Subject: Automatic diesel nozzle for truck stops

Hello,

We supply pumps and hoses to truck stops and haulage depots, and need our own hand-held diesel nozzle that shuts off by itself when the tank is full. We expect to sell 20,000 a year.

It goes on hoses with a 1 inch NPT male end. The pumps give 3.4 bar at the nozzle, and we test at 5.2 bar. We want 100 litres a minute. High-flow filler necks call for a spout 28.5 to 30.2 mm across. The necks open from 40 mm up, and the spout should reach at least 170 mm beyond the handle.

Drivers want to set a flow and let go, with at least two settings, and the nozzle must stay in the neck by itself. It must shut off at any flow from 20 litres a minute up, without electricity, even if the driver is still squeezing. It must not cut out while the tank is filling normally. Squeezing it with the pump off must not empty the hose, whose loop hangs up to 2 m above the nozzle.

Opening it at 3.4 bar should take no more than 60 N at the middle of the fingers. Some drivers will squeeze with 250 N, and the spout tip gets knocked with about 200 N. Keep it under 1.8 kg dry. The pocket on our pumps is 68 mm wide.

It lives outdoors, from -20 to 50 °C, in rain and diesel, and is held with bare hands in frost. Drivers know diesel by its green handle. We also need a flat area of at least 60 x 30 mm for our label.

We assemble and test in house. Around us are foundries, die casters, forges, extruders, plastic and rubber moulders, press shops, spring winders, tube benders, machining and grinding shops, heat treaters and coaters.

Regards,
Purchasing

**Design reasoning**

**What has to happen in one hand**

The hand opens a valve against 3.4 bar. A little suction must then shut that valve while the hand still pulls. So the lever cannot turn on a fixed pin: its pivot has to hold while fuel flows and give way when the tank is full. The load cases are 3.4 bar at opening, 5.2 bar on test, 250 N on the lever and 200 N at the spout tip.

**Three axes in one casting**

Fuel rises through the grip. The main valve lies across its top, with its stem pointing forward to the lever. Above the stem, a plunger carries the lever's pivot and runs back to a diaphragm. The outlet leans 34° forward. Hose pressure and the main spring both press the valve shut.

The body is aluminium A356. Brass loses on mass: the 4 mm grip tube alone holds 85 cm³, which is 0.23 kg in aluminium and 0.72 kg in brass. That would take a 1.5 kg nozzle past 1.8 kg.

The diaphragm's housing is 62 mm across. Left round under a 2 mm cover, it would leave 1 mm a side in the pocket. Flats bring it to 54 mm, and the whole nozzle to 60 mm.

**Opening against the hose**

The throat is 19 mm and the seat's mean diameter 20.9 mm, so pressure gives 344 mm² x 0.34 MPa = 117 N. The spring adds 50 N (1.62 N/mm x 31 mm). The roller under the stem is 26 mm from the pivot and the middle of the fingers about 109 mm, a ratio of 4.2. That asks 40 N before friction. A 25 mm throat would need 58 N and leave almost nothing for friction.

At full lift, 6.9 mm, the passage is a ring 3.4 mm wide and 16.1 mm in mean diameter: 172 mm². A brass roller lifts the stem, so the lever hardly pushes it sideways.

**Letting go of 130 N with a few newtons**

At opening, the plunger is pulled forward with 167 - 40 = 127 N. The diaphragm works on about 908 mm², so 5 kPa gives only 4.5 N. A plain hook with friction 0.1 would need 13 N, or 14 kPa.

Three 5 mm balls in the plunger rest on a ring with a 30° ramp, and a pin on the diaphragm keeps them apart. The ramp presses them inward with 127 x tan 30° = 73 N. The pin tapers 4° under the balls, which gives back 5 N of the 7 N of greased friction. The diaphragm lifts the pin up to 3.5 mm, the balls move in and the plunger drops 14 mm. Ring and pin are hardened 420 stainless.

The diaphragm is low-temperature nitrile with a 0.8 mm rolled fold, because a stiff fold would use up the trip force in frost.

**Suction that knows when the tip is wet**

Fuel passes a spring-loaded check poppet in a conical seat. Four 0.65 mm jets just past the throat draw air through a tube from a hole 16 mm short of the spout's tip. When fuel covers the hole, the suction goes to the diaphragm instead.

The jets total 1.3 mm² and the narrowest bore of the air line 4.5 mm², so with the tip clear only about (1.3/4.5)² = 8 % of the suction should reach the diaphragm.

The same poppet keeps the hose full. Its spring presses with 8 N; a 2 m head of diesel pushes with 16.5 kPa x 283 mm² = 4.7 N.

**A squeeze of 250 N**

If the valve's own travel ended the stroke, 250 N would become 1,050 N at the stem and 800 N on the latch. A fin on the body stops the lever 68 mm from the pivot, which leaves about 200 N on the latch: 250 x (109/68 - 1) = 151 N from the hand and some 50 N from the valve. The fin is nearer the pivot than the fingers, so a squeeze always pulls the plunger out and cannot hold it in. With the lever on the fin, the 14 mm drop still takes the roller back about 8 mm, more than the 6.9 mm lift.

**Hands off**

A sheet clip on the lever props it against a rack in the guard. Three notches give lifts of about 3.0, 4.3 and 5.6 mm. The notch holds the clip only under load, so a further squeeze or a trip frees it and a spring folds it away.

The spout is 6063-T6 tube, 30 x 2.5 mm, bent 25°. At the collar, 200 N x 166 mm on a section modulus of 1,372 mm³ gives 24 MPa. A wire coil round it, 36.5 mm outside, enters a 40 mm neck and hooks behind its lip.

**How each family is made**

- **Body:** sand cast round one core, then machined. Die casting loses because the fuel passage divides round the plunger's housing, and no steel core could be drawn out. It needs draft, 4 mm walls and 2 mm of stock in the bores.
- **Spout adapter and valve cap:** die cast A380, turned where they seal.
- **Guard, lever and vacuum cap:** moulded PA6-GF30, with even walls and draft. The check poppet is moulded acetal and the tip fitting PA6.
- **Cover:** moulded green TPU, 2 mm thick and warm to the hand, with flat flanks for the label.
- **Stem, plunger, gland, latch parts, venturi seat:** turned from bar; the stem, latch ring and latch pin are then ground.
- **Clip, rack, support plates:** stamped 304 sheet.
- **Springs and rubber:** coiled stainless wire; the diaphragm is compression moulded, the FKM valve disc cut from sheet.

O-rings, balls, screws, washers, rivets, E-clip, lock nut, barbed nipple and 6 x 4 nylon tube are bought.

**Order of assembly**

1. Press in the latch ring; fit stem seal and gland.
2. Fit the valve with its stem, the main spring and the cap.
3. Fit bush, spring and plunger with greased balls, then the E-clip.
4. Fit diaphragm, pin, spring and vacuum cap.
5. Build the spout unit with its air line, push it in and screw it fast.
6. Pin on the lever, then rivet on the guard with its rack.
7. Test, then stretch on the cover and add the label.

**Check against the email**

- **Hose thread:** met, 1 inch NPT, 20 mm long.
- **Spout:** the reach is met, 194 mm along its bend beyond the cover against 170. The width is 30 mm as drawn, within 28.5 to 30.2 mm, but not shown once bent: the drawing must hold tube tolerance and ovality within 30.2 mm.
- **Neck of 40 mm:** met, 36.5 mm over the coil. Its hold is to be tested.
- **Mass, width, label:** met, 1.5 kg of 1.8, 60 mm of 68, and 69 x 37 mm for 60 x 30.
- **Green, and held bare in frost:** green is met. The palm rests on TPU and the fingers on nylon; comfort in frost is to be tested.
- **5.2 bar:** met by sum, 0.52 x 20.5/4 = 2.7 MPa round the valve chamber, the widest bore with a 4 mm wall, against a yield of about 80 for A356 even as cast. O-rings are squeezed 14 to 18 %. Every body is leak tested.
- **60 N to open:** met by sum, 40 N plus friction, an estimated 42 to 50 N. A dry stem is at the upper end.
- **100 l/min:** to be tested. Suction holds the check poppet partly closed; I estimate a loss of about 2 bar at 120 l/min.
- **Two settings:** met, three.
- **Hose stays full:** met by sum, 8 N against 4.7 N.
- **Shut-off from 20 l/min:** missed when the air line is already full of fuel; that case may trip only near full flow, or not at all. With air in the line it should trip, to be tested. Jets and air line must be sized anew together, on a flow bench, until a full line trips at 20 l/min and a clear tip never does; larger jets alone would pass on more suction with the tip clear too.
- **No false cut-out:** not yet shown with the jets as drawn, as the spring alone wins by under a tenth, and on an estimated suction. At full flow I expect up to 2.8 kPa with the tip clear, which lifts the diaphragm with 2.8 kPa x 908 mm² = 2.5 N. Its spring alone presses with 2.7 N (0.126 N/mm x 21.25 mm). With the latch's friction, the trip comes at 3.9 kPa with the valve's 50 N and at 5.4 kPa with 127 N. A spring of 1.7 N would let go at 2.8 kPa with the valve's 50 N, which closes the band. The new jets and air line must keep this distance, to be tested.
- **250 N squeeze:** to be tested. I estimate 62 MPa in the lever, against about 100 for moist nylon. The latch then needs about 6.8 kPa, or 13 kPa if friction rises from 0.1 to 0.15, so a hard squeeze can delay the trip. The latch coating named below must rule out that rise, and the trip must be tested at 20 l/min under this squeeze.
- **200 N at the tip:** to be tested. The tube takes it by sum, at 24 MPa against a yield of about 170; its sealed socket and the spout screw are not worked out.
- **-20 to 50 °C:** to be tested. In frost, resetting may take up to 8.5 N, part of it to lift the pin against the diaphragm spring. The plunger spring presses with at least 10.3 N (0.21 N/mm x 49 mm), which leaves 1.8 N over; one of 7.5 N would fall 1 N short. A missed reset leaves the valve shut. Standard FKM stiffens near -20 °C, so valve disc and O-rings need a low-temperature grade.
- **Rain and diesel:** to be tested. The grades of TPU and nylon must first be chosen for water, sun and diesel.
- **20,000 a year, built in house:** about 80 a day over 250 days; the times for assembly and test are still to be worked out.

Two more risks are mine. The latch must stay greased, as a dry one trips late. Ring and pin must get a coating that holds friction near 0.1 with grease and without, to be proven by a wear test: below tan 4° = 0.07 the taper would push the pin out, toward a false cut-out. A dry clip may also stay in its notch after a trip when no fuel presses on the valve. Before release, the clip spring must be worked out against that friction, and made stronger if it falls short.

**Open points**

Not yet in the model that follows, and all holding up its release:

- **Against overfilling and false cut-outs:** jets, air line and latch coating.
- **Against leaks in frost:** a low-temperature FKM for valve disc and O-rings.
- **Against rain, sun and diesel:** the grades of TPU and nylon.
- **Against a clip that stays in its notch:** the sum for its spring, and a stronger one if needed.
- **Against a spout too wide for the neck:** limits for tube tolerance and ovality.

design.py (build123d, millimetres) builds the pieces and their assembly, and ends with product, the parts list, where each made piece names the folder of its shop programs. Its other words: bodies: what moves as one, the first standing still; joins: how the copies of a body hold; joints: a tree, each at 0 in the pose drawn; after: joints that move first; holds_by: the pair that keeps a setting, or hand, or load; stops: copies that meet at the end of a range; followers: pushed along until they touch; springs: their two ends; order: each copy with the way it comes from, and how far; show: about six seconds of the product at work; stands: false if it is held, hung or bolted down; along: threaded on before the wire is fixed; bends: pressed aside as the other moves; in_place: wound, tied or threaded where it sits; yearly: how many are made in a year; spec: the ratings, loads, sizes and flows of such a product. Part 1 of 2:

FILE: design.py
"""Automatic shut-off diesel nozzle, 1 inch. Drawn upright, inlet down, with the valve shut."""
from functools import cache
from math import acos, atan2, cos, degrees, hypot, radians, sin, tan

from build123d import *


# The three working axes, each the z of its frame: from the valve seat to its cap,
# from the lever's pivot to the diaphragm, and from the body's mouth along the spout.
VALVE_TILT, TRIP_TILT, OUTLET_TILT = -96, -75, 34
PIVOT_X, PIVOT_Z = 104, 195
VALVE = Location((19, 0, 160.5), (0, VALVE_TILT, 0))
TRIP = Location((PIVOT_X, 0, PIVOT_Z), (0, TRIP_TILT, 0))
OUTLET = Location((87.5, 0, 277), (0, OUTLET_TILT, 0))

# Body
BODY_R, BODY_WALL, BODY_FILLET, BORE_STOCK = 23.5, 4, 3, 2
NPT_D, NPT_PITCH, NPT_HEIGHT, NPT_TAPER = 31.46, 25.4 / 11.5, 1.6, 1 / 16  # 1 inch NPT, ASME B1.20.1: its pitch diameter at the face
INLET_CORE, INLET_LENGTH, INLET_BORE = NPT_D - NPT_HEIGHT, 20, 26
INLET_D = NPT_D + NPT_HEIGHT - NPT_TAPER * INLET_LENGTH  # the thread is cut tapered, and drawn parallel at its small end
GRIP_TOP, ELBOW_X, ELBOW_Z, ELBOW_DROP, OUTLET_LENGTH = 157, 42, 209.5, 50, 81  # where the passage turns
LUG_HALF, LUG_Z, FORK_HALF, FORK_X, FORK_TOP = 12.3, 10.5, 6, 31, 36
CAP_BOSS_R, GLAND_BOSS_R, GUIDE_R, SCREW_BOSS_R = 21.8, 10, 10, 5.5
GUARD_RIVETS = [(37.5, 19), (70, 184)]
BORE_D, SEAL_ROOT_D, GROOVE_W = 37.5, 34.2, 2.8  # for O-rings 34 x 2
MOUTH_DEPTH, MOUTH_LEAD, SEAT_BORE_D, SEAT_BORE_DEPTH = 53, 0.7, 33.5, 61.5
RELIEF_D, RELIEF_DEPTH = 38.5, 10.5  # the mouth is wider, so that the O-ring passes the screw hole untouched
SCREW_Z, SCREW_FACE, KEY_D, KEY_DEPTH = -7, 25.5, 5.2, 4  # spout screw and its hole in the adapter
STOP = TRIP * Pos(-68, 0, 40.5)  # where the lever's hump meets a fin on the body, square to the plunger

# Main valve, heights from its seat
THROAT_D, THROAT_LENGTH, CAP_FACE, CAP_THREAD, CAP_PITCH, CAP_LEAD, CAP_RECESS, CAP_BORE = 19, 9, 54, 36, 1.5, 0.7, 3, 18
CAP_END, CAP_FLANGE_R, CAP_FLANGE, CAP_HEX, CAP_WELL_R, CAP_CEILING, CAP_TOP = 42, 20.5, 3.5, 30, 13.4, 62.5, 65.5
STEM_D, STEM_BORE, STEM_FOOT, STEM_CHAMFER, STEM_SHOULDER, STEM_PEG_D, STEM_PEG = 5.95, 6.03, -81.5, 0.3, -10, 5, 8
DISC_D, DISC_HOLE, DISC_T, DISC_SQUEEZE, SKIRT_LAND, SPIGOT_D, HOLDER_FACE, HOLDER_TOP = 30, 12.6, 3, 0.5, 1, 10, 5.5, 10
GLAND_FACE, GLAND_THREAD, GLAND_PITCH, GLAND_THREAD_END, GLAND_HEX, GLAND_HEAD = -61.5, 12, 1, 7.5, 14, 3.5
GLAND_TAP, GLAND_DRILL, PACKING_D, PACKING_DEPTH, PACKING_W, PACKING_LEAD = 9, 11, 9.2, 17.5, 2.5, 0.6
STEM_GUIDE, VALVE_LIFT = 32, 7

# Shut-off, heights from the lever's pivot
PLUNGER_D, PLUNGER_HEAD_D, PLUNGER_FOOT, PLUNGER_NECK, PLUNGER_TOP = 9, 13.5, -5.5, 79, 99.5
PLUNGER_BORE, PLUNGER_DROP, GUIDE_END, GUIDE_HOLE = 27, 14, 12, 10
WELL_D, WELL_FLOOR, BUSH_TOP, BUSH_PLAY = 12, 14, 26, 0.1
BALL_D, BALL_HOLE, BALL_Z, BALL_ANGLES = 5, 5.1, 94.3, (0, 120, 240)
RING_D, RING_PRESS, RING_Z, RING_H, RING_RAMP = 18, 0.04, 86, 6, 30
PIN_D, PIN_TRUE_D, PIN_TAIL_D, PIN_STEP_D, PIN_END, PIN_CONE, PIN_STUD, PIN_LIFT = 7, 6.94, 3.2, 5, 74, 92.2, 5.5, 3.5
PIN_TAPER, PIN_TAPER_TOP = 4, 95.2  # under the balls; it takes off much of their friction, and still locks
HEAD_FACE, HEAD_R, HEAD_HALF, HEAD_T, CHAMBER_R, TROUGH_DEPTH, VENT_D = 102, 31, 27, 10, 21, 5.2, 3
PLATE_R, PLATE_T, PLATE_HOLE, DIAPHRAGM_R, DIAPHRAGM_T, DIAPHRAGM_GAP = 13, 0.8, 5.1, 24, 1.2, 0.95
FOLD_R, FOLD_HALF, FOLD_DEPTH, FOLD_T = (PLATE_R + CHAMBER_R) / 2, 3.6, 4.4, 0.8
LID_FLANGE, LID_TOWER, LID_SCREW_R, LID_ANGLES = 4, 21.5, 27, (40, 135, -135, -40)  # uneven, so the cap fits one way
PORT_R, PORT_D, PORT_DEPTH, PORT_TAB = 25.5, 5, 39.5, 8.5
PLATE_Z, PLATE_TOP = HEAD_FACE - PLATE_T, HEAD_FACE + DIAPHRAGM_GAP + PLATE_T
LID_HOLES = [Rot(0, 0, angle) * Pos(LID_SCREW_R, 0) for angle in LID_ANGLES]
PORT = Location((TRIP * Pos(PORT_R, 0, HEAD_FACE)).position, (0, VALVE_TILT, 0))

# Spout unit, heights from the body's mouth
SPOUT_D, SPOUT_WALL = 30, 2.5
SPOUT_ROOT, SOCKET_D, LOCK_Z, LOCK_D, DIMPLE_D, DIMPLE_DEPTH = -3, 30.15, 3, 4, 4.2, 0.5  # a set screw in a dimple aims the bend
SPOUT_KNEE, SPOUT_BEND, SPOUT_R, SPOUT_LEG = 102, 25, 120, 100
SENSE_D, SENSE_SINK, SENSE_BACK = 6.5, 9, 16  # sensing hole under the tip
COLLAR_R, COLLAR_TOP_R, COLLAR_H = 19.8, 18.3, 29.5
ADAPTER_END, ADAPTER_FLOOR, ADAPTER_GROOVE, ADAPTER_LAND, NECK_R = -48.5, -39.5, -14.5, -18, 17.7
HUB_TOP, HUB_END, AIR_D, AIR_Z, AIR_FLOOR = -3.5, -38, 4.2, -21, -22.5
TUBE_D, TUBE_BORE, TUBE_R = 6, 4, 80  # sensing tube
BARB_D, BARB_NECK_D, BARB_RIDGE, BARB_LENGTH, BARB_BORE = 4.8, 4.2, 3.5, 8, 2.5
NIPPLE_D, NIPPLE_THREAD, NIPPLE_HEAD, NIPPLE_TAP = 5, 4, 3, 6
ADAPTER_BORE = [(13.5, SPOUT_ROOT), (13.5, HUB_TOP), (14.5, ADAPTER_FLOOR)]  # as cast
VENTURI_END, VENTURI_GROOVE, VENTURI_Z, VENTURI_R, VENTURI_CONE = -61, -58, -53, 9.5, 35
VENTURI_THREAD, VENTURI_PITCH, VENTURI_SPIGOT = 32, 1, 6.5
SUCTION_D, SUCTION_Z, SPANNER_D, SPANNER_DEPTH = 0.65, -52.2, 3, 4  # four jets, each behind a hole for a pin spanner
CHECK_NOSE, CHECK_RIM, CHECK_R, CHECK_CONE, CHECK_WALL, CHECK_SHAFT_D, CHECK_GUIDE, CHECK_LIFT = -59, -48.3, 11.5, 30, 2, 4, 13, 7
FITTING_R, FITTING_BACK = 4.5, 5
KNEE = Pos(0, 0, SPOUT_KNEE) * Rot(0, SPOUT_BEND, 0)
FITTING = KNEE * Pos(SPOUT_D / 2 - SPOUT_WALL - FITTING_R, 0, SPOUT_LEG - SENSE_BACK)
SENSE = FITTING * Location((FITTING_R + SPOUT_WALL, 0, 0), (0, 90, 0))
DIMPLE = Location((SPOUT_D / 2, 0, LOCK_Z), (0, 90, 0))
BARBS = [Pos(0, 0, HUB_TOP + NIPPLE_HEAD), FITTING * Location((0, 0, -FITTING_BACK), (180, 0, 0))]

# Coil springs: wire, outside, active coils, free length, fitted length
MAIN_SPRING = (2, 24, 8, 88, CAP_CEILING - HOLDER_FACE)
PLUNGER_SPRING = (0.8, 11.2, 15, 102, PLUNGER_NECK - BUSH_TOP)
DIAPHRAGM_SPRING = (0.6, 9.2, 14, 41, LID_TOWER - DIAPHRAGM_GAP - PLATE_T)
CHECK_SPRING = (0.7, 7.5, 9, 30, HUB_END - CHECK_NOSE - CHECK_WALL)

# Guard, lever and hold-open
SIDE_DRAFT = 1
FLOOR_X, FRONT_FLOOR_X, FLOOR_END, GUARD_HALF, GUARD_WALL = 132.5, 127.5, 30.5, 13.7, 2.8
LEVER_HALF, LEVER_DEPTH, LEVER_WALL, LEVER_FLOOR, LEVER_SWING = 7.7, 14, 4, 3, 17.5
GRIP_STEP, STEP_X, RIM_R = 0.8, -6, 2.5
HEEL_BELLY, NOSE_TAPER = 4, 1  # the lever is deeper where it is bent most
ROLLER_D, ROLLER_W, FREE_PLAY = 8, 6.6, 0.8
ROLLER = VALVE * Pos(-0.5, 0, STEM_FOOT - FREE_PLAY - ROLLER_D / 2)
HUMP_X, HUMP_Z, HUMP_R, HEEL_R, NOSE_R, RAKE, TAIL_Z, TAIL_X = 58.3, 121, 26, 14, 6.5, 25, 34.5, 116
GUARD_RIVET_D, LEVER_PIN_D, CLIP_PIN_D, RACK_RIVET_D = 5, 4, 3, 4
RIVET_PLAY, PIN_PLAY, PIVOT_HOLE = 0.2, 0.05, 4.1
LEVER_STOP = TRIP * Rot(0, -LEVER_SWING, 0) * TRIP.inverse() * STOP
CLIP = Pos(HUMP_X, 0, HUMP_Z) * Rot(0, -RAKE, 0) * Pos(36, 0, -0.5)
LEVER_HOLES = [(TRIP, LEVER_PIN_D), (ROLLER, LEVER_PIN_D), (CLIP, CLIP_PIN_D)]
SHEET_T, CLIP_HALF, CLIP_BACK, CLIP_LENGTH = 1.2, 9.5, -3.7, 54
CLIP_WING, CLIP_TAB, CLIP_TAB_HALF, CLIP_TONGUE_HALF = (-35, -12), -10.5, 5, 7
SLOT_ENDS, SLOT_Y, SLOT_W = (-2.9, 13), -3, 1.8  # for the clip spring's leg
RACK_RIVETS, RACK_ENDS = (88, 122), (81, 129)
RACK_HALF, RACK_ROOT, RACK_TOOTH, RACK_HOOK, HOLD_ANGLES = 6.5, 4.5, 1.5, 4, (8.5, 11.5, 14.5)
NOTCH_FLAT, HORN_H, HORN_LEAN = 0.8, 11, 33  # a horn behind the last notch keeps the clip from passing it
CLIP_WIRE, CLIP_COIL_R, CLIP_COIL_PITCH, CLIP_COIL, CLIP_LEGS = 0.9, 2.7, 0.92, 2427, (8, 16)

# Anchor spring. A row: lean toward the spout's bend, degrees wound, radius, pitch.
COIL_WIRE, COIL_Z, COIL_GRIP_R = 2.5, 31.8, 16.2
COIL_FREE_R = 15.5  # the gripping turns as wound
COIL = [(0, 270, COIL_GRIP_R, 4), (0, 180, COIL_GRIP_R, 8.5), (0, 180, 16.5, 18), (0, 540, 16.6, 27), (12, 360, 17, 25), (0, 360, 17, 3.2)]

# Cover. A row: back x, z; keel x, z; x of shoulder, belly and crease;
# half widths of back, side, crease and keel; length of the blends, and of the belly's.
COVER_WALL, COVER_HALF, COVER_NOSE, DOME_R, DOME_TOP = 2, 30, 7.5, 24, 68.5
GRIP_ROW = (-10.5, 10.5, 22, 10.5, 25.5, 14, 5.5, 10, 10)
COVER_ROWS = [
    *[(-25.5, z, 25.5, z, *GRIP_ROW) for z in (-2, 30, 60, 85, 104, 118)],
    (-31, 126, 38, 128, -13, 12, 28, 10, 26.5, 16, 9, 10, 10),
    (-37.5, 133, 62, 138, -18, 22, 43, 13, 29, 17, 14, 9, 9),
    (-38.5, 144, 100, 146, -22, 40, 59, 22, 30, 17, 16, 6, 6),
    (-39.5, 158, 130, 158, -23, 48, 61, 24, 30, 17, 15, 5, 5),
    (-40.5, 178, 130, 174, -22, 50, 63, 18, 30, 17, 15, 5, 5),
    (-31, 198, 130, 187, -18, 53, 66, 19, 30, 17, 15, 5, 5),
    (-32, 222, 130, 196, -18, 57, 70, 20, 30, 17, 15, 5, 5),
    (-28, 242, 130, 202, -13, 61, 74, 15, 30, 17, 15, 5, 5),
    (-16, 251, 130, 206, 1, 63, 76, 13, 30, 17, 15, 4, 5),
    (2, 260, 130, 210, 23, 66, 79, 13, 30, 17, 15, 4, 6),
    (12, 260, 127, 215, 31, 68, 80.5, 14, 30, 17, 15, 4, 6),
    (29, 259, 122, 223, 39, 71, 83, 16, 30, 17, 14, 4, 7),
    (42, 269, 112.5, 236, 47, 77, 89, 19, 29, 17, 13, 5, 8),
    (51, 277, 104, 249, 55, 82, 95, 18, 28, 17, 13, 5, 10),
    (55, 281, 103, 252, 59, 86, 98.5, 16, 27.5, 17, 7, 7, 10),
    (64, 292, 110, 262, 69, 94, 105.5, 15, 26.5, 16.5, 7, 7, 10),
    (73, 305, 118, 273.5, 79, 102, 113.5, 14, 26, 16, 7, 7, 10)]
RIB_X, RIB_HALF = 34, 6
TAB_X, TAB_HALF, TAB_ENDS, COVER_HOLE, COVER_HOLE_D = 30.3, 16.5, (8, 41), (-54, 17.5), 5.5
LABEL_AT, LABEL_SIZE, LABEL_TILT, LABEL_T = (17.5, 192), (37, 69), 30, 0.2

UP = (Align.CENTER, Align.CENTER, Align.MIN)


def outline(*corners):
    """A polygon; a corner's third number is its radius."""
    with BuildSketch() as shape:
        Polygon(*[corner[:2] for corner in corners], align=None)
        for corner in corners:
            if len(corner) == 3:
                fillet(shape.vertices().sort_by_distance(corner[:2])[0], corner[2])
    return shape.sketch


def turned(*corners):
    """An outline of radii and heights, revolved about z."""
    with BuildPart() as solid:
        with BuildSketch(Plane.XZ):
            add(outline(*corners))
        revolve()
    return solid.part


def rod(d, z0, z1):
    return Solid.make_cylinder(d / 2, z1 - z0, Plane.XY.offset(z0))


def lead_in(d, z, depth):
    """A chamfer of 30 degrees at the mouth of a bore."""
    return Solid.make_cone(d / 2, d / 2 + depth * tan(radians(30)), depth, Plane.XY.offset(z - depth))


def slab(half, *corners, taper=0):
    """A side outline, extruded to both sides of the middle plane."""
    with BuildPart() as solid:
        with BuildSketch(Plane.XZ):
            add(outline(*corners))
        extrude(amount=half, both=True, taper=taper)
    return solid.part


def half_at(x, half, at):
    """The half width at x of a moulding that is half wide at `at` and opens toward the grip."""
    return half + (at - x) * tan(radians(SIDE_DRAFT))


def wedge(half, at):
    with BuildPart() as solid:
        with BuildSketch():
            Polygon(*[(x, side * half_at(x, half, at)) for x, side in ((0, -1), (150, -1), (150, 1), (0, 1))], align=None)
        extrude(amount=250)
    return solid.part


def between_flats(shape, z):
    """The diaphragm's housing and its cap are flat at both sides, to pass under the cover."""
    with BuildPart() as flats:
        with BuildSketch(Plane.XY.offset(z)):
            Rectangle(3 * HEAD_R, 2 * HEAD_HALF)
        extrude(amount=90, both=True, taper=2)
    return shape & flats.part


@cache
def body_casting():
    with BuildPart() as casting:
        Cylinder(BODY_R, GRIP_TOP, align=UP)
        add(VALVE * turned((0, GLAND_FACE), (GLAND_BOSS_R, GLAND_FACE), (GLAND_BOSS_R, -33, 8), (16, -19, 8), (16, -9, 3),
                           (24.5, -6, 4), (24.5, 38, 20), (CAP_BOSS_R, CAP_FACE), (0, CAP_FACE)))
        fillet(casting.edges(Select.NEW), BODY_FILLET)
        add(Pos(ELBOW_X, 0, ELBOW_Z) * turned((0, -ELBOW_DROP), (12, -ELBOW_DROP), (BODY_R, 0), (0, 0)))
        with Locations((ELBOW_X, 0, ELBOW_Z)):
            Sphere(BODY_R + 1)
        add(OUTLET * rod(2 * BODY_R, -OUTLET_LENGTH, 0))
        add(OUTLET * Pos(0, 0, SCREW_Z) * Rot(0, 90, 0) * rod(2 * SCREW_BOSS_R, 0, SCREW_FACE))
        add(TRIP * between_flats(turned((0, GUIDE_END), (GUIDE_R, GUIDE_END), (10.5, 40), (10.5, 70), (13.5, 80), (13.5, 91, 3),
                                        (HEAD_R, HEAD_FACE - HEAD_T, 2), (HEAD_R, HEAD_FACE), (0, HEAD_FACE)), HEAD_FACE))
        add(PORT * rod(11, -38, -3))
        add(slab(3, (0, 180), (45, 164), (77, 166), (81, 201), (40, 248), (17, 244), taper=2))  # web
        add(STOP * slab(3, (-2, 0, 1), (18, 0), (18, 27), (-10.5, 27), taper=2))  # fin
        with BuildSketch(Plane.XZ):  # front lug
            with Locations(GUARD_RIVETS[1]):
                Circle(7.5)
        extrude(amount=LUG_HALF - 0.6, both=True, taper=2)
        fillet(casting.edges(Select.NEW), BODY_FILLET)
        add(slab(TAB_HALF - COVER_WALL, (10, 10), (27, 10, 3), (27, 39, 5), (10, 48), taper=2))  # rear pad
        add(slab(LUG_HALF, (15, LUG_Z), (47, LUG_Z, 8), (47, 26, 8), (15, 42), taper=2))  # rear lug
    return casting.part


@cache
def body_core(prints=0):  # the fuel passage, which divides round the plunger's housing
    bore = BODY_R - BODY_WALL
    inlet, cap, throat, mouth = (d / 2 - BORE_STOCK for d in (INLET_CORE, CAP_THREAD - 1, THROAT_D, SEAT_BORE_D))
    with BuildPart() as core:
        add(turned((0, -prints), (inlet, -prints), (inlet, INLET_LENGTH + 1), (bore, INLET_BORE), (bore, GRIP_TOP), (0, GRIP_TOP)))
        add(VALVE * rod(DISC_D, -THROAT_LENGTH, BORE_STOCK), mode=Mode.SUBTRACT)  # the grip's bore leaves the seat its machining stock
        add(VALVE * turned((0, -29), (5, -28.5), (12, -17, 4), (12, -8), (throat, -6), (throat, 1.5), (throat + 2.5, 1.4), (throat + 6.5, -2.5),
                           (20.5, -2.3, 2), (20.5, 36), (cap, 42), (cap, CAP_FACE + prints), (0, CAP_FACE + prints)))
        add(Pos(ELBOW_X, 0, ELBOW_Z) * turned((0, -ELBOW_DROP), (8, -ELBOW_DROP), (bore, 0), (0, 0)))
        with Locations((ELBOW_X, 0, ELBOW_Z)):
            Sphere(bore + 1)
        add(OUTLET * turned((0, -OUTLET_LENGTH), (bore, -OUTLET_LENGTH), (bore, -68), (mouth, -63), (mouth, 2 - MOUTH_DEPTH),
                            (mouth + 2, 4 - MOUTH_DEPTH), (mouth + 2, prints), (0, prints)))
        add(TRIP * turned((0, 30), (10.5, 30), (10.5, 70), (13.5, 80), (13.5, 95), (0, 95)), mode=Mode.SUBTRACT)
    return core.part

def make_body():
    with BuildPart() as body:
        add(body_casting())
        add(body_core(), mode=Mode.SUBTRACT)
        with BuildPart(mode=Mode.SUBTRACT):  # inlet, fork and rivet holes
            Cone(INLET_CORE / 2, (INLET_CORE - NPT_TAPER * INLET_BORE) / 2, INLET_BORE, align=UP)
            Cylinder(INLET_D / 2, INLET_LENGTH, align=UP)
            Cone(INLET_CORE / 2 + NPT_HEIGHT, INLET_CORE / 2, NPT_HEIGHT, align=UP)
            with BuildSketch():
                with Locations((FORK_X + 15, 0)):
                    SlotOverall(30, 2 * FORK_HALF)
            extrude(amount=FORK_TOP)
            add([Pos(x, 0, z) * Rot(90, 0, 0) * rod(GUARD_RIVET_D + RIVET_PLAY, -15, 15) for x, z in GUARD_RIVETS])
        with Locations(VALVE):  # cap thread, seat, stem guide and packing box
            add([lead_in(BORE_D, CAP_FACE, CAP_LEAD), rod(BORE_D, CAP_FACE - CAP_RECESS, CAP_FACE), rod(CAP_THREAD, CAP_FACE - CAP_BORE, CAP_FACE),
                 rod(DISC_D, 0, 3), rod(THROAT_D, -THROAT_LENGTH, 0), rod(STEM_BORE, GLAND_FACE, GLAND_FACE + STEM_GUIDE),
                 rod(PACKING_D, GLAND_FACE, GLAND_FACE + PACKING_DEPTH), Rot(180, 0, 0) * lead_in(PACKING_D, -GLAND_FACE - GLAND_DRILL, PACKING_LEAD),
                 rod(GLAND_THREAD - GLAND_PITCH, GLAND_FACE, GLAND_FACE + GLAND_DRILL),
                 rod(GLAND_THREAD, GLAND_FACE, GLAND_FACE + GLAND_TAP)], mode=Mode.SUBTRACT)
        with Locations(TRIP):  # plunger bore, diaphragm chamber, its vent and the screw holes
            add([rod(GUIDE_HOLE, GUIDE_END, HEAD_FACE), rod(WELL_D, WELL_FLOOR, HEAD_FACE),
                 rod(PLUNGER_HEAD_D, PLUNGER_NECK - PLUNGER_DROP, HEAD_FACE), rod(RING_D, RING_Z, HEAD_FACE),
                 turned((0, PLATE_Z), (PLATE_R, PLATE_Z), (PLATE_R, HEAD_FACE - TROUGH_DEPTH),
                        (CHAMBER_R, HEAD_FACE - TROUGH_DEPTH), (CHAMBER_R, HEAD_FACE), (0, HEAD_FACE)),
                 Pos(0, FOLD_R) * rod(VENT_D, HEAD_FACE - HEAD_T - 5, HEAD_FACE)], mode=Mode.SUBTRACT)
            with Locations(LID_HOLES):
                add(rod(3, HEAD_FACE - HEAD_T - 1, HEAD_FACE), mode=Mode.SUBTRACT)
        with Locations(OUTLET):  # stepped bore for the spout unit, and its screw
            add([rod(RELIEF_D, -RELIEF_DEPTH, 0), lead_in(BORE_D, -RELIEF_DEPTH, MOUTH_LEAD), rod(BORE_D, -MOUTH_DEPTH, 0),
                 lead_in(SEAT_BORE_D, -MOUTH_DEPTH, MOUTH_LEAD), rod(SEAT_BORE_D, -SEAT_BORE_DEPTH, 0),
                 Pos(0, 0, SCREW_Z) * Rot(0, 90, 0) * rod(5, 0, SCREW_FACE)], mode=Mode.SUBTRACT)
        add(PORT * rod(PORT_D, -PORT_DEPTH, 3), mode=Mode.SUBTRACT)  # vacuum passage
    return body.part


def smoothed(rows):
    """Cuts the corners off a list of rows, so that a loft through them flows."""
    between = [[u + f * (v - u) for u, v in zip(a, b)] for a, b in zip(rows, rows[1:]) for f in (0.25, 0.75)]
    return [rows[0], *between[1:-1], rows[-1]]


def cover_sections(inset):
    """Each row as a ring of ten blended corners, moved in square to the skin."""
    rows, rings = smoothed(smoothed(COVER_ROWS)), []
    for x0, z0, x1, z1, shoulder, belly, crease, back, flank, waist, keel, *_ in rows:
        side = [(x0, back), (shoulder, flank), (belly, flank), (crease, waist), (x1, keel)]
        rings.append([Vector(x, y, z0 + (z1 - z0) * (x - x0) / (x1 - x0)) for x, y in [(x, -y) for x, y in side] + side[::-1]])
    for k, (row, ring) in enumerate(zip(rows, rings)):
        corners, blends = [], []
        for i, p in enumerate(ring):
            around = (p - ring[i - 1]).normalized() + (ring[i - 9] - p).normalized()
            along = rings[k + 1][i] - rings[k - 1][i] if 0 < k < len(rows) - 1 else Vector(row[1] - row[3], 0, row[2] - row[0])
            corners.append(p - around.cross(along).normalized() * 2 * inset / around.length)
        for i, p in enumerate(corners):
            length = row[-1] if i in (2, 7) else row[-2]
            start, end = (p + (q - p) * min(0.45, length / (q - p).length) for q in (corners[i - 1], corners[i - 9]))
            blends.append(Edge.make_bezier(start, p, end))
        yield Wire([edge for i, blend in enumerate(blends) for edge in (Edge.make_line(blends[i - 1] @ 1, blend @ 0), blend)])


@cache
def cover_form(inset=0):
    """The cover as a solid or, with its wall as inset, the room in it."""
    with BuildPart() as form:
        add(Solid.make_loft(list(cover_sections(inset))))
        nose = Plane(OUTLET).offset(COVER_NOSE - inset)
        split(bisect_by=nose, keep=Keep.BOTTOM)
        with BuildSketch(nose):  # rib over the spout screw
            crest = [(RIB_X - inset, side * (RIB_HALF - 0.8 * inset), RIB_HALF - inset) for side in (-1, 1)]
            add(outline((15, inset - 10), *crest, (15, 10 - inset)))
        extrude(amount=-30)
        fillet(form.edges(Select.NEW), 1.8 + inset)
        fillet(form.faces().filter_by(nose).edges(), 4 - inset)
        add(VALVE * turned((0, 35), (DOME_R - inset, 35), (DOME_R - inset, DOME_TOP - inset, 4 - inset), (0, DOME_TOP - inset)))
        fillet(form.edges(Select.NEW), 3 + inset)
        with BuildSketch(Plane.YZ):  # tabs over the rear lug
            with Locations((0, TAB_ENDS[0] + 24)):
                RectangleRounded(2 * (TAB_HALF - inset), 2 * (24 - inset), 3 - inset)
        extrude(amount=TAB_X + 6 + inset)
        if not inset:
            fillet(form.edges(Select.NEW), 2)
    return form.part


def cover_openings():
    """The window under the grip, the open inlet end and the small hole beside it."""
    window = slab(40, (TAB_X, 2), (TAB_X, TAB_ENDS[1] - 1, 1.5), (18.3, TAB_ENDS[1] + 1, 7), (18.3, 122, 25), (40, 143, 25),
                  (150, 178), (150, -10), (-40, -10), (-40, 0), (TAB_X - 2, 0))
    angle, z = COVER_HOLE
    return [window, Pos(0, 0, z) * Rot(0, 0, angle) * Rot(0, 90, 0) * rod(COVER_HOLE_D, 20, 30), OUTLET * rod(2 * COLLAR_R, 0, 12)]


def make_cover():
    with BuildPart() as cover:
        add(cover_form())
        add(cover_openings(), mode=Mode.SUBTRACT)
        add(cover_form(COVER_WALL), mode=Mode.SUBTRACT)
    return cover.part


def make_label():
    with BuildPart() as label:
        Box(*LABEL_SIZE, LABEL_T, align=UP)
    return label.part


def guard_channel():  # the room between the walls
    floor, front = FLOOR_X - GUARD_WALL, FRONT_FLOOR_X - GUARD_WALL
    with BuildPart() as room:
        add(slab(20, (0, 0), (140, 0), (140, FLOOR_END - 0.2), (floor, FLOOR_END), (floor, TAIL_Z + 0.5, 0.7), (TAIL_X, TAIL_Z + 0.75),
                 (TAIL_X, TAIL_Z + 2.25), (floor, TAIL_Z + 2.5, 0.7), (floor, 145.5, 17), (front, 161.5, 23), (front, 240), (0, 240)))
        add(wedge(GUARD_HALF - GUARD_WALL, FLOOR_X), mode=Mode.INTERSECT)
        fillet([e for e in room.faces().sort_by(SortBy.AREA)[-2:].edges() if e.center().X > TAIL_X and e.center().Z > TAIL_Z + 10], 1)
        add(slab(20, (88, 151.3), (135, 150.8), (135, 153.2), (88, 152.7)) - wedge(LEVER_HALF + 0.6, PIVOT_X), mode=Mode.SUBTRACT)
        add([Pos(FLOOR_X, 0, z) * Rot(0, 90, 0) * rod(RACK_RIVET_D + RIVET_PLAY, -5, 1) for z in RACK_RIVETS])
    return room.part


def make_guard():
    with BuildPart() as guard:
        add(slab(18, (33, 5), (FLOOR_X, 19, 8), (FLOOR_X, 146, 20), (FRONT_FLOOR_X, 162, 20),
                 (FRONT_FLOOR_X, 204), (122, 207), (104, 228, 8), (86, 228, 8), (68, 204, 20), (62, 184, 20), (62, 156, 4),
                 (56, 148), (113.3, 133.5, 15), (113.3, 30, 18), (30.5, 41, 4), (30.5, 12), (33, 11), taper=1))
        add(wedge(GUARD_HALF, FLOOR_X), mode=Mode.INTERSECT)
        sides = guard.faces().sort_by(SortBy.AREA)[-2:]
        fillet([e for e in sides.edges() if e.center().X > 126 or e.center().Z < 15 and e.length > 50], 2.5)
        with BuildPart(mode=Mode.SUBTRACT):  # the front steps in, to pass under the cover
            with BuildSketch(Plane.XZ.offset(GUARD_HALF - 1)):
                add(outline((40, 138), (91, 138), (140, 174.5), (140, 240), (40, 240)))
            extrude(amount=3, taper=-50)
            mirror(about=Plane.XZ)
            add(wedge(GUARD_HALF - 0.6, FLOOR_X), mode=Mode.SUBTRACT)
        add(guard_channel(), mode=Mode.SUBTRACT)
        add([Pos(x, 0, z) * Rot(90, 0, 0) * rod(GUARD_RIVET_D + RIVET_PLAY, -20, 20) for x, z in GUARD_RIVETS], mode=Mode.SUBTRACT)
    return guard.part


def lever_line(offset, start, end):
    """Corners of a line beside the lever's middle, toward the fingers: tail, hump, heel and nose."""
    s, c = sin(radians(RAKE)), cos(radians(RAKE))
    heel_x = PIVOT_X + HEEL_BELLY * (offset > 0)
    heel_z = HUMP_Z + (heel_x - HUMP_X) * s / c - offset * (1 - s) / c
    return [(HUMP_X + ((HUMP_Z - start) * s + offset) / c, start), (HUMP_X + offset * (c + s), HUMP_Z + offset * (s - c), HUMP_R - offset),
            (heel_x + offset, heel_z, HEEL_R + offset), (PIVOT_X + offset - NOSE_TAPER * (offset > 0), end)]


def nose_edges(shape, side=1):
    """The two long edges of the lever's nose, on the fingers' side or on the back."""
    return [e for e in shape.edges() if side * (e.center().X - PIVOT_X) > 0 and e.center().Z > HUMP_Z and e.length > 30]


def beyond_nose():  # it rounds the lever about its pivot
    return Pos(PIVOT_X, 0, PIVOT_Z + 2 * NOSE_R) * slab(10, (-10, 1), (-10, -17), (0, 0, NOSE_R), (10, -17), (10, 1))


def lever_plan(half):
    """The lever's width, which steps in from the grip to take the clip."""
    with BuildPart() as plan:
        with BuildSketch(Plane(CLIP)):
            Polygon((-60, -half - 9), (STEP_X, -half), (STEP_X, half), (-60, half + 9), align=None)
        extrude(amount=130, both=True)
        add(wedge(half, PIVOT_X))
    return plan.part


def lever_channel():  # the hollow back, the rib in it that meets the body's fin, and the fork for the plunger
    ends, half = (TAIL_Z + LEVER_WALL, PIVOT_Z + 10), LEVER_HALF - LEVER_WALL
    with BuildPart() as room:
        add(slab(10, *lever_line(-13, ends[0] - 0.3, ends[1]), *lever_line(LEVER_DEPTH / 2 - LEVER_FLOOR, *ends)[::-1]))
        add(wedge(half + GRIP_STEP, PIVOT_X), mode=Mode.INTERSECT)
        fillet(nose_edges(room), 2)
        add(lever_plan(half), mode=Mode.INTERSECT)
        add(LEVER_STOP * slab(10, (1, 0), (-0.9, 0, 8), (-2.9, -0.5), (-4, -18), (0.5, -18)), mode=Mode.SUBTRACT)
        add(slab(10, (90, PIVOT_Z - 10), (115, PIVOT_Z - 9), (115, ends[1]), (90, ends[1])) & wedge(PLUNGER_D / 2 + 0.2, PIVOT_X))
    return room.part


def lever_moulding():
    half, nose, face = LEVER_DEPTH / 2, PIVOT_Z + 8, CLIP_BACK + SHEET_T
    back, front = lever_line(-half, TAIL_Z, nose), lever_line(half, TAIL_Z, nose)
    with BuildPart() as lever:
        add(slab(10, (*back[0], 7), *back[1:], *front[::-1]))
        add(wedge(LEVER_HALF + GRIP_STEP, PIVOT_X), mode=Mode.INTERSECT)
        arm = lever.part & slab(10, (HUMP_X, 126), (120, 128.5), (120, nose), (HUMP_X, nose))
        fillet(nose_edges(lever), 7.5)
        add(arm)  # square from the clip to the nose
        fillet(nose_edges(lever, -1), RIM_R)
        add(lever_plan(LEVER_HALF), mode=Mode.INTERSECT)
        add(beyond_nose(), mode=Mode.SUBTRACT)
        add(slab(LEVER_HALF - 1, (96, TAIL_Z), (TAIL_X, TAIL_Z + 0.3), (TAIL_X, TAIL_Z + 2.7), (96, TAIL_Z + 3)) & wedge(LEVER_HALF - 1.5, PIVOT_X))
        boss = CLIP * slab(10, (face, -5), (face, CLIP_TAB), (CLIP_BACK - 0.5, CLIP_TAB), (-17, -5))  # for the clip's tab
        add(boss & wedge(CLIP_TAB_HALF, PIVOT_X))
        add(lever_channel(), mode=Mode.SUBTRACT)
        with BuildPart(mode=Mode.SUBTRACT):
            with BuildSketch(Plane(CLIP)):
                with Locations((sum(SLOT_ENDS) / 2, SLOT_Y)):
                    SlotOverall(SLOT_ENDS[1] - SLOT_ENDS[0], SLOT_W)
            extrude(amount=CLIP_TAB)
            add(wedge(LEVER_HALF - LEVER_WALL, PIVOT_X), mode=Mode.INTERSECT)
    return lever.part


def make_lever():
    with BuildPart() as lever:
        add(lever_moulding())
        for pin, d in LEVER_HOLES:
            with Locations(pin * Rot(90, 0, 0)):
                Hole((d + PIN_PLAY) / 2)
    return lever.part


def make_roller():  # it lifts the stem without pushing it aside
    with BuildPart() as roller:
        Cylinder(ROLLER_D / 2, ROLLER_W)
        chamfer(roller.edges().filter_by(GeomType.CIRCLE).sort_by(Axis.Z)[-1], 0.3)
        Hole(PIVOT_HOLE / 2)
    return roller.part


def channel(half, depth, z0, z1):
    """Sheet bent to a U along z, with its back on x = 0 and an inside radius of one thickness."""
    with BuildPart() as bent:
        with BuildSketch(Plane.XY.offset(z0)):
            for t, mode in ((0, Mode.ADD), (SHEET_T, Mode.SUBTRACT)):
                add(outline((depth, half - t), (t, half - t, 2 * SHEET_T - t), (t, t - half, 2 * SHEET_T - t), (depth, t - half)), mode=mode)
        extrude(amount=z1 - z0)
    return bent.part


def clip_wing():
    """The edge of a wing and its eye, from one end of the bend to the other."""
    return [(0.8, CLIP_WING[0], 1), (8.5, -14.5, 2), (3.3, 3.6, 3.4), (-4.8, 3.6, 3.4), (-0.3, -7, 3), (-0.3, CLIP_WING[1], 0.6)]


def make_hold_open_clip():
    root = CLIP_BACK + 2 * SHEET_T
    with BuildPart() as clip:
        with BuildSketch(Plane.XZ.offset(CLIP_HALF)):
            add(outline((root, CLIP_WING[0]), *clip_wing(), (root, CLIP_WING[1])))
            Circle((CLIP_PIN_D + RIVET_PLAY) / 2, mode=Mode.SUBTRACT)
        extrude(amount=-SHEET_T)
        mirror(about=Plane.XZ)
        add(Pos(CLIP_BACK, 0) * channel(CLIP_HALF, 2.3 * SHEET_T, *CLIP_WING))
        with BuildSketch(Plane.YZ.offset(CLIP_BACK)):  # tongue, and the tab that butts on the lever
            for half, root, end in ((CLIP_TONGUE_HALF, CLIP_WING[0], -CLIP_LENGTH), (CLIP_TAB_HALF, CLIP_WING[1], CLIP_TAB)):
                with Locations((0, (root + end) / 2)):
                    Rectangle(2 * half, abs(end - root))
        extrude(amount=SHEET_T)
    return clip.part


def propped(lever, lean=90, height=0):
    """With the lever raised so far: the clip's swing and place when its tip meets the rack's root, or a face that leans from it at that height."""
    pin = (TRIP * Rot(0, lever, 0) * TRIP.inverse() * CLIP).position
    face = CLIP_BACK + SHEET_T
    away = (FLOOR_X - GUARD_WALL - RACK_ROOT - pin.X) * sin(radians(lean)) + (height - pin.Z) * cos(radians(lean))
    slant = degrees(acos(-away / hypot(face, CLIP_LENGTH)) - atan2(face, CLIP_LENGTH)) - lean
    return slant + lever - RAKE, Location(pin, (0, -slant, 0))


def notch(lever):
    """Crest and foot of a tooth, and the flat behind it. Its face is nearly square to the clip, so only a load keeps the tip there."""
    clip = propped(lever)[1]
    tip = (clip * Pos(CLIP_BACK, 0, -CLIP_LENGTH)).position
    rise, strut = FLOOR_X - GUARD_WALL - tip.X, tip - clip.position
    slope = tan(atan2(-strut.Z, strut.X) + radians(RACK_HOOK))
    crest, foot = (round(tip.Z - (h - rise) / slope, 2) for h in (RACK_ROOT + RACK_TOOTH, RACK_ROOT))
    return [(RACK_ROOT + RACK_TOOTH, crest - NOTCH_FLAT), (RACK_ROOT + RACK_TOOTH, crest), (RACK_ROOT, foot), (RACK_ROOT, foot + NOTCH_FLAT)]


def rack_edge():
    """Heights and places along the toothed edge: one notch for each hold-open position, then the horn."""
    teeth = [corner for angle in HOLD_ANGLES for corner in notch(angle)]
    horn = round(teeth[-1][1] + (HORN_H - RACK_ROOT) * tan(radians(HORN_LEAN)), 2)
    return [(RACK_ROOT, RACK_ENDS[0], 1), (RACK_ROOT, teeth[0][1] - 3), *teeth, (HORN_H, horn, 1), (HORN_H, horn + 4, 1), (RACK_ROOT, RACK_ENDS[1], 1)]


def make_rack():
    with BuildPart() as rack:
        add(channel(RACK_HALF, HORN_H + 1, *RACK_ENDS))
        add(slab(10, (0, RACK_ENDS[0]), *rack_edge(), (0, RACK_ENDS[1])), mode=Mode.INTERSECT)
        with Locations(*[Location((0, 0, z), (0, 90, 0)) for z in RACK_RIVETS]):
            Hole((RACK_RIVET_D + RIVET_PLAY) / 2)
    return rack.part


def make_clip_spring():
    length = CLIP_COIL / 360 * CLIP_COIL_PITCH
    with BuildPart() as spring:
        add(rod(2 * CLIP_COIL_R + CLIP_WIRE, -CLIP_WIRE / 2, length + CLIP_WIRE / 2))
        Hole(CLIP_COIL_R - CLIP_WIRE / 2)
        add(Pos(CLIP_COIL_R, 0) * Rot(90, 0, 0) * rod(0.98 * CLIP_WIRE, 0, CLIP_LEGS[0]))
        add(Rot(0, 0, CLIP_COIL) * Pos(CLIP_COIL_R, 0, length) * Rot(-90, 0, 0) * rod(0.98 * CLIP_WIRE, 0, CLIP_LEGS[1]))
    return spring.part


def make_rivet(d, grip):
    """Semi-tubular rivet with an oval head, ASME B18.7.1M, as set."""
    r = d / 2
    with BuildPart() as rivet:
        with BuildSketch(Plane.XZ):
            with BuildLine():
                TangentArc((0, 0.3 * d), (0.9 * d, 0.08 * d), tangent=(1, 0))
                Polyline((0.9 * d, 0.08 * d), (0.9 * d, 0), (r, 0), (r, -grip), (1.5 * r, -grip))
                ThreePointArc((1.5 * r, -grip), (1.2 * r, -grip - 0.25 * r), (0.85 * r, -grip))
                Polyline((0.85 * r, -grip), (0.8 * r, r - grip), (0, 1.4 * r - grip), (0, 0.3 * d))
            make_face()
        revolve()
    return rivet.part


def make_valve_cap():
    r, neck, flange = CAP_THREAD / 2, SEAL_ROOT_D / 2, CAP_FACE + CAP_FLANGE
    with BuildPart() as cap:
        add(turned((0, CAP_END), (r - 1, CAP_END), (r, CAP_END + 1), (r, CAP_FACE - CAP_RECESS), (neck, CAP_FACE - CAP_RECESS),
                   (neck, CAP_FACE), (CAP_FLANGE_R, CAP_FACE), (CAP_FLANGE_R - 0.2, flange, 1), (0, flange)))
        with BuildSketch(Plane.XY.offset(flange)):
            RegularPolygon(CAP_HEX / 2, 6, major_radius=False)
        extrude(amount=CAP_TOP - flange, taper=2)
        fillet(cap.edges(Select.LAST).filter_by(GeomType.LINE).filter_by(Plane.XY), 1)
        add(turned((0, CAP_END), (CAP_WELL_R, CAP_END), (12.6, CAP_CEILING, 0.5), (0, CAP_CEILING)), mode=Mode.SUBTRACT)
    return cap.part


def make_stem():
    r, peg, top = STEM_D / 2, STEM_PEG_D / 2 + 0.015, STEM_SHOULDER + STEM_PEG
    with BuildPart() as stem:
        add(turned((0, STEM_FOOT), (r - STEM_CHAMFER, STEM_FOOT), (r, STEM_FOOT + 3 * STEM_CHAMFER), (r, STEM_SHOULDER),
                   (peg, STEM_SHOULDER), (peg, top - 0.8), (peg - 0.3, top), (0, top)))
    return stem.part

def make_skirt():  # its cone meters the flow, and its shoulder sets the disc's squeeze
    r, spigot, shoulder, under = THROAT_D / 2 - 0.3, SPIGOT_D / 2 + 0.02, DISC_HOLE / 2 + 0.2, DISC_T - DISC_SQUEEZE
    with BuildPart() as skirt:
        add(turned((0, STEM_SHOULDER), (STEM_D / 2 + 0.5, STEM_SHOULDER), (r, -SKIRT_LAND), (r, 0), (shoulder, 0), (shoulder, under),
                   (spigot, under), (spigot, HOLDER_TOP - 1), (spigot - 0.4, HOLDER_TOP), (0, HOLDER_TOP)))
        add(rod(STEM_PEG_D, STEM_SHOULDER, STEM_SHOULDER + STEM_PEG + 1), mode=Mode.SUBTRACT)
    return skirt.part


def make_valve_disc():
    with BuildPart() as disc:
        Cylinder(DISC_D / 2, DISC_T, align=UP)
        Hole(DISC_HOLE / 2)
    return disc.part


def make_disc_holder():
    r, under, boss = DISC_D / 2 + 0.1, DISC_T - DISC_SQUEEZE, MAIN_SPRING[1] / 2 - MAIN_SPRING[0] - 0.3
    with BuildPart() as holder:
        add(turned((0, under), (r, under), (r, 1), (r + 1.2, 1), (r + 1.2, HOLDER_FACE), (boss, HOLDER_FACE),
                   (boss, HOLDER_TOP - 1), (boss - 1, HOLDER_TOP), (0, HOLDER_TOP)))
        Hole(SPIGOT_D / 2)
    return holder.part


def make_gland():  # the stem's outer guide; its nose centres it in the packing box
    r, nose, top = GLAND_THREAD / 2, PACKING_D / 2 - 0.025, PACKING_DEPTH - PACKING_W
    with BuildPart() as gland:
        with BuildSketch():
            RegularPolygon(GLAND_HEX / 2, 6, major_radius=False)
        extrude(amount=-GLAND_HEAD)
        add(turned((0, 0), (r - 0.8, 0), (r - 0.8, 2), (r, 2), (r, GLAND_THREAD_END - 0.7), (r - 0.7, GLAND_THREAD_END),
                   (nose, GLAND_THREAD_END), (nose, top), (0, top)))
        Hole(STEM_BORE / 2)
    return gland.part


def make_plunger():
    r, head = PLUNGER_D / 2 - 0.03, PLUNGER_HEAD_D / 2 - 0.08
    with BuildPart() as plunger:
        add(turned((0, PLUNGER_FOOT), (r - 1, PLUNGER_FOOT), (r, PLUNGER_FOOT + 1),
                   (r, GUIDE_END - 0.95), (3.5, GUIDE_END - 0.95), (3.5, GUIDE_END), (r, GUIDE_END),  # for a DIN 6799 clip
                   (r, PLUNGER_NECK), (head, PLUNGER_NECK), (head, PLUNGER_TOP - 0.5), (head - 0.5, PLUNGER_TOP), (0, PLUNGER_TOP)))
        add(rod(PIN_D, PLUNGER_TOP - PLUNGER_BORE, PLUNGER_TOP), mode=Mode.SUBTRACT)
        add([Pos(0, 0, BALL_Z) * Rot(0, 0, a) * Rot(0, 90, 0) * rod(BALL_HOLE, 0, 8) for a in BALL_ANGLES], mode=Mode.SUBTRACT)
        with Locations(Plane.XZ):
            Hole(PIVOT_HOLE / 2)
    return plunger.part


def make_plunger_bush():  # the plunger's spring keeps it on the floor of the well
    with BuildPart() as bush:
        Cylinder((WELL_D - BUSH_PLAY) / 2, BUSH_TOP - WELL_FLOOR, align=UP)
        chamfer(bush.edges().filter_by(GeomType.CIRCLE).sort_by(Axis.Z)[0], 0.3)
        Hole((PLUNGER_D + BUSH_PLAY) / 2)
    return bush.part


def make_latch_ring():  # its ramp carries the balls and urges them inward
    bore, r, ramp = PLUNGER_HEAD_D / 2, (RING_D + RING_PRESS) / 2, tan(radians(RING_RAMP))
    with BuildPart() as ring:
        add(turned((bore + 0.3, 0), (r - 0.3, 0), (r, 0.8), (r, RING_H), (bore + 1, RING_H), (bore, RING_H - ramp), (bore, 0.8)))
    return ring.part


def pin_r(z):
    """The latch pin's radius on its taper."""
    return PIN_TRUE_D / 2 - (PIN_TAPER_TOP - z) * tan(radians(PIN_TAPER))


def make_latch_pin():  # its step sets the diaphragm's squeeze between the plates
    r, tail, step, top = PIN_TRUE_D / 2, PIN_TAIL_D / 2, PIN_STEP_D / 2, PLATE_TOP + PIN_STUD
    with BuildPart() as pin:
        add(turned((0, PIN_END), (tail - 0.7, PIN_END), (tail, PIN_END + 1.2), (tail, PIN_CONE - 2), (pin_r(PIN_CONE), PIN_CONE),
                   (r, PIN_TAPER_TOP), (r, PLATE_Z), (step, PLATE_Z), (step, PLATE_TOP), (1.15, PLATE_TOP), (1.15, PLATE_TOP + 1.2),
                   (1.5, PLATE_TOP + 1.2), (1.5, top - 0.4), (1.1, top), (0, top)))
    return pin.part


def make_support_plate():
    with BuildPart() as plate:
        Cylinder(PLATE_R, PLATE_T, align=UP)
        Hole(PLATE_HOLE / 2)
    return plate.part


def diaphragm_outline(play=0):  # round, with a tab that seals the vacuum passage
    with BuildSketch() as rim:
        Circle(DIAPHRAGM_R + play)
        SlotCenterPoint((CHAMBER_R, 0), (PORT_R, 0), PORT_TAB + 2 * play)
    return rim.sketch


def fold(inset=0):  # the rolling fold
    half, floor = FOLD_HALF - inset, inset - FOLD_DEPTH
    inner, outer = FOLD_R - half, FOLD_R + half
    return turned((inner, DIAPHRAGM_T), (inner, floor, half - 0.1), (outer, floor, half - 0.1), (outer, DIAPHRAGM_T))


def make_diaphragm():  # a low-temperature fuel grade of 65 Shore A keeps its fold supple in frost
    with BuildPart() as diaphragm:
        extrude(diaphragm_outline(), DIAPHRAGM_T)
        add(fold())
        add(fold(FOLD_T), mode=Mode.SUBTRACT)
        Hole(PIN_STEP_D / 2)
        with Locations((PORT_R, 0)):
            Hole(VENT_D / 2)
    return diaphragm.part


def make_vacuum_cap():  # it seats on the body round the diaphragm, and squeezes the rim in a recess
    ceiling = DIAPHRAGM_GAP + PLATE_T + PIN_LIFT
    with BuildPart() as cap:
        add(between_flats(turned((CHAMBER_R, 0), (HEAD_R, 0), (HEAD_R - 0.2, LID_FLANGE, 0.8), (CHAMBER_R + 2, LID_FLANGE, 0.5),
                                 (CHAMBER_R + 1.8, ceiling + 2.5, 2), (7.7, ceiling + 2.5, 1), (7.3, LID_TOWER + 2.5, 2), (0, LID_TOWER + 2.5),
                                 (0, LID_TOWER), (4.9, LID_TOWER), (5.3, ceiling, 1), (CHAMBER_R - 0.3, ceiling, 1)), 0))
        extrude(diaphragm_outline(0.2), DIAPHRAGM_GAP, mode=Mode.SUBTRACT)
        with BuildSketch():  # groove from the vacuum passage to the chamber
            SlotCenterPoint((CHAMBER_R, 0), (PORT_R, 0), 2)
        extrude(amount=2.5, mode=Mode.SUBTRACT)
        with Locations(LID_HOLES):
            Hole(1.7)
    return cap.part


def barb():  # the sensing tube is pushed over it
    neck, ridge, tip = BARB_NECK_D / 2, BARB_D / 2, TUBE_BORE / 2 - 0.1
    return turned((0, 0), (neck, 0), (neck, BARB_RIDGE), (ridge, BARB_RIDGE), (ridge, BARB_RIDGE + 0.5), (tip, BARB_LENGTH), (0, BARB_LENGTH))


def adapter_hub():  # the hub and its two spokes
    with BuildPart() as hub:
        with BuildSketch(Plane.XY.offset(HUB_TOP)) as plan:
            Circle(5.5)
            Rectangle(32, 7.6)
            fillet([v for v in plan.vertices() if abs(v.X) < 5], 2)
        extrude(amount=HUB_END - HUB_TOP, taper=1.5)
    return hub.part


def make_spout_adapter():
    land, pilot, root = BORE_D / 2 - 0.04, RELIEF_D / 2 - 0.04, SEAL_ROOT_D / 2
    groove, socket, seat = (ADAPTER_GROOVE - GROOVE_W / 2, ADAPTER_GROOVE + GROOVE_W / 2), SOCKET_D / 2, VENTURI_THREAD / 2
    with BuildPart() as adapter:
        add(turned((COLLAR_R, 0), (COLLAR_TOP_R, COLLAR_H, 2.5), (socket + 0.3, COLLAR_H), (socket, COLLAR_H - 0.5), (socket, SPOUT_ROOT),
                   *ADAPTER_BORE, (seat + 0.2, ADAPTER_FLOOR), (seat + 0.2, ADAPTER_FLOOR - 2), (seat, ADAPTER_FLOOR - 2), (seat, ADAPTER_END),
                   (NECK_R, ADAPTER_END), (NECK_R, ADAPTER_LAND - 1), (land, ADAPTER_LAND), (land, groove[0]), (root, groove[0]),
                   (root, groove[1]), (land, groove[1]), (land, -RELIEF_DEPTH - 0.2), (pilot, 0.6 - RELIEF_DEPTH), (pilot, 0)))
        add(adapter_hub())
        add([rod(CHECK_SHAFT_D, HUB_END, HUB_END + CHECK_GUIDE), rod(NIPPLE_D, HUB_TOP - NIPPLE_TAP, HUB_TOP), rod(AIR_D, AIR_FLOOR, HUB_TOP),
             Pos(0, 0, AIR_Z) * Rot(0, -90, 0) * rod(AIR_D, 0, land), DIMPLE * rod(LOCK_D, -1, 6),
             Pos(0, 0, SCREW_Z) * Rot(0, 90, 0) * rod(KEY_D, RELIEF_D / 2 - KEY_DEPTH, RELIEF_D)], mode=Mode.SUBTRACT)
    return adapter.part


def make_nipple():
    with BuildPart() as nipple:
        with BuildSketch():
            RegularPolygon(3.5, 6, major_radius=False)
        extrude(amount=NIPPLE_HEAD)
        add([rod(NIPPLE_D, -NIPPLE_THREAD, 0), Pos(0, 0, NIPPLE_HEAD) * barb()])
        Hole(BARB_BORE / 2)
    return nipple.part


def cone_z(r, angle):
    """Where a cone from the venturi's throat has that radius. The seat's is the wider, so the gap opens as a diffuser."""
    return VENTURI_Z + (r - VENTURI_R) / tan(radians(angle))


def make_venturi_seat():
    r, root, groove = SEAT_BORE_D / 2 - 0.08, 15.1, (VENTURI_GROOVE - GROOVE_W / 2, VENTURI_GROOVE + GROOVE_W / 2)
    thread, top = VENTURI_THREAD / 2, ADAPTER_END + VENTURI_SPIGOT
    with BuildPart() as seat:
        add(turned((12.5, VENTURI_END), (r - 0.4, VENTURI_END), (r, VENTURI_END + 0.4), (r, groove[0]), (root, groove[0]),
                   (root, groove[1]), (r, groove[1]), (r, ADAPTER_END), (thread - 0.7, ADAPTER_END), (thread - 0.7, ADAPTER_END + 2),
                   (thread, ADAPTER_END + 2), (thread, top - 0.7), (thread - 0.7, top), (14, top), (14, cone_z(14, VENTURI_CONE)),
                   (VENTURI_R, VENTURI_Z), (VENTURI_R, VENTURI_Z - 2)))
        with PolarLocations(r, 4), Locations(Location((0, 0, SUCTION_Z), (0, 90, 0))):
            add(rod(SPANNER_D, -SPANNER_DEPTH, 0), mode=Mode.SUBTRACT)
            with Locations((0, 0, -SPANNER_DEPTH)):
                CounterSinkHole(SUCTION_D / 2, SPANNER_D / 2, SPANNER_DEPTH, 118)
    return seat.part


def make_check_poppet():
    floor, end = CHECK_NOSE + CHECK_WALL, HUB_END + CHECK_GUIDE - CHECK_LIFT
    nose, shaft = VENTURI_R - (VENTURI_Z - CHECK_NOSE) * tan(radians(CHECK_CONE)), CHECK_SHAFT_D / 2
    with BuildPart() as poppet:
        add(turned((0, CHECK_NOSE), (nose, CHECK_NOSE, 3), (CHECK_R, cone_z(CHECK_R, CHECK_CONE)), (CHECK_R, CHECK_RIM), (CHECK_R - 1.5, CHECK_RIM),
                   (nose - 1, floor, 1), (shaft, floor, 0.5), (shaft - 0.22, end, 0.5), (0, end)))
    return poppet.part


def bent_tube(d, bore, start, knee, end, radius):
    with BuildPart() as tube:
        with BuildLine():
            FilletPolyline((0, 0, start), (0, 0, knee), end.position, radius=radius)
        with BuildSketch(Plane.XY.offset(start)):
            Circle(d / 2)
            Circle(bore / 2, mode=Mode.SUBTRACT)
        sweep()
    return tube.part


def make_spout():
    with BuildPart() as spout:
        add(bent_tube(SPOUT_D, SPOUT_D - 2 * SPOUT_WALL, SPOUT_ROOT, SPOUT_KNEE, KNEE * Pos(0, 0, SPOUT_LEG), SPOUT_R))
        chamfer([end.outer_wire().edge() for end in spout.faces().filter_by(GeomType.PLANE)], 0.6)
        with Locations(SENSE):
            CounterSinkHole(SENSE_D / 2, SENSE_SINK / 2, 2 * SPOUT_WALL, 90)
        add(DIMPLE * turned((0, 1), (DIMPLE_D / 2, 1), (DIMPLE_D / 2, -DIMPLE_DEPTH), (0, -DIMPLE_DEPTH - 0.3 * DIMPLE_D)), mode=Mode.SUBTRACT)
    return spout.part


def make_sensing_tube():  # drawn at its free size; the barb at each end stretches it
    knee = SPOUT_KNEE - (SPOUT_D / 2 - SPOUT_WALL - FITTING_R) / sin(radians(SPOUT_BEND))
    return bent_tube(TUBE_D, TUBE_BORE, BARBS[0].position.Z, knee, BARBS[1], TUBE_R)
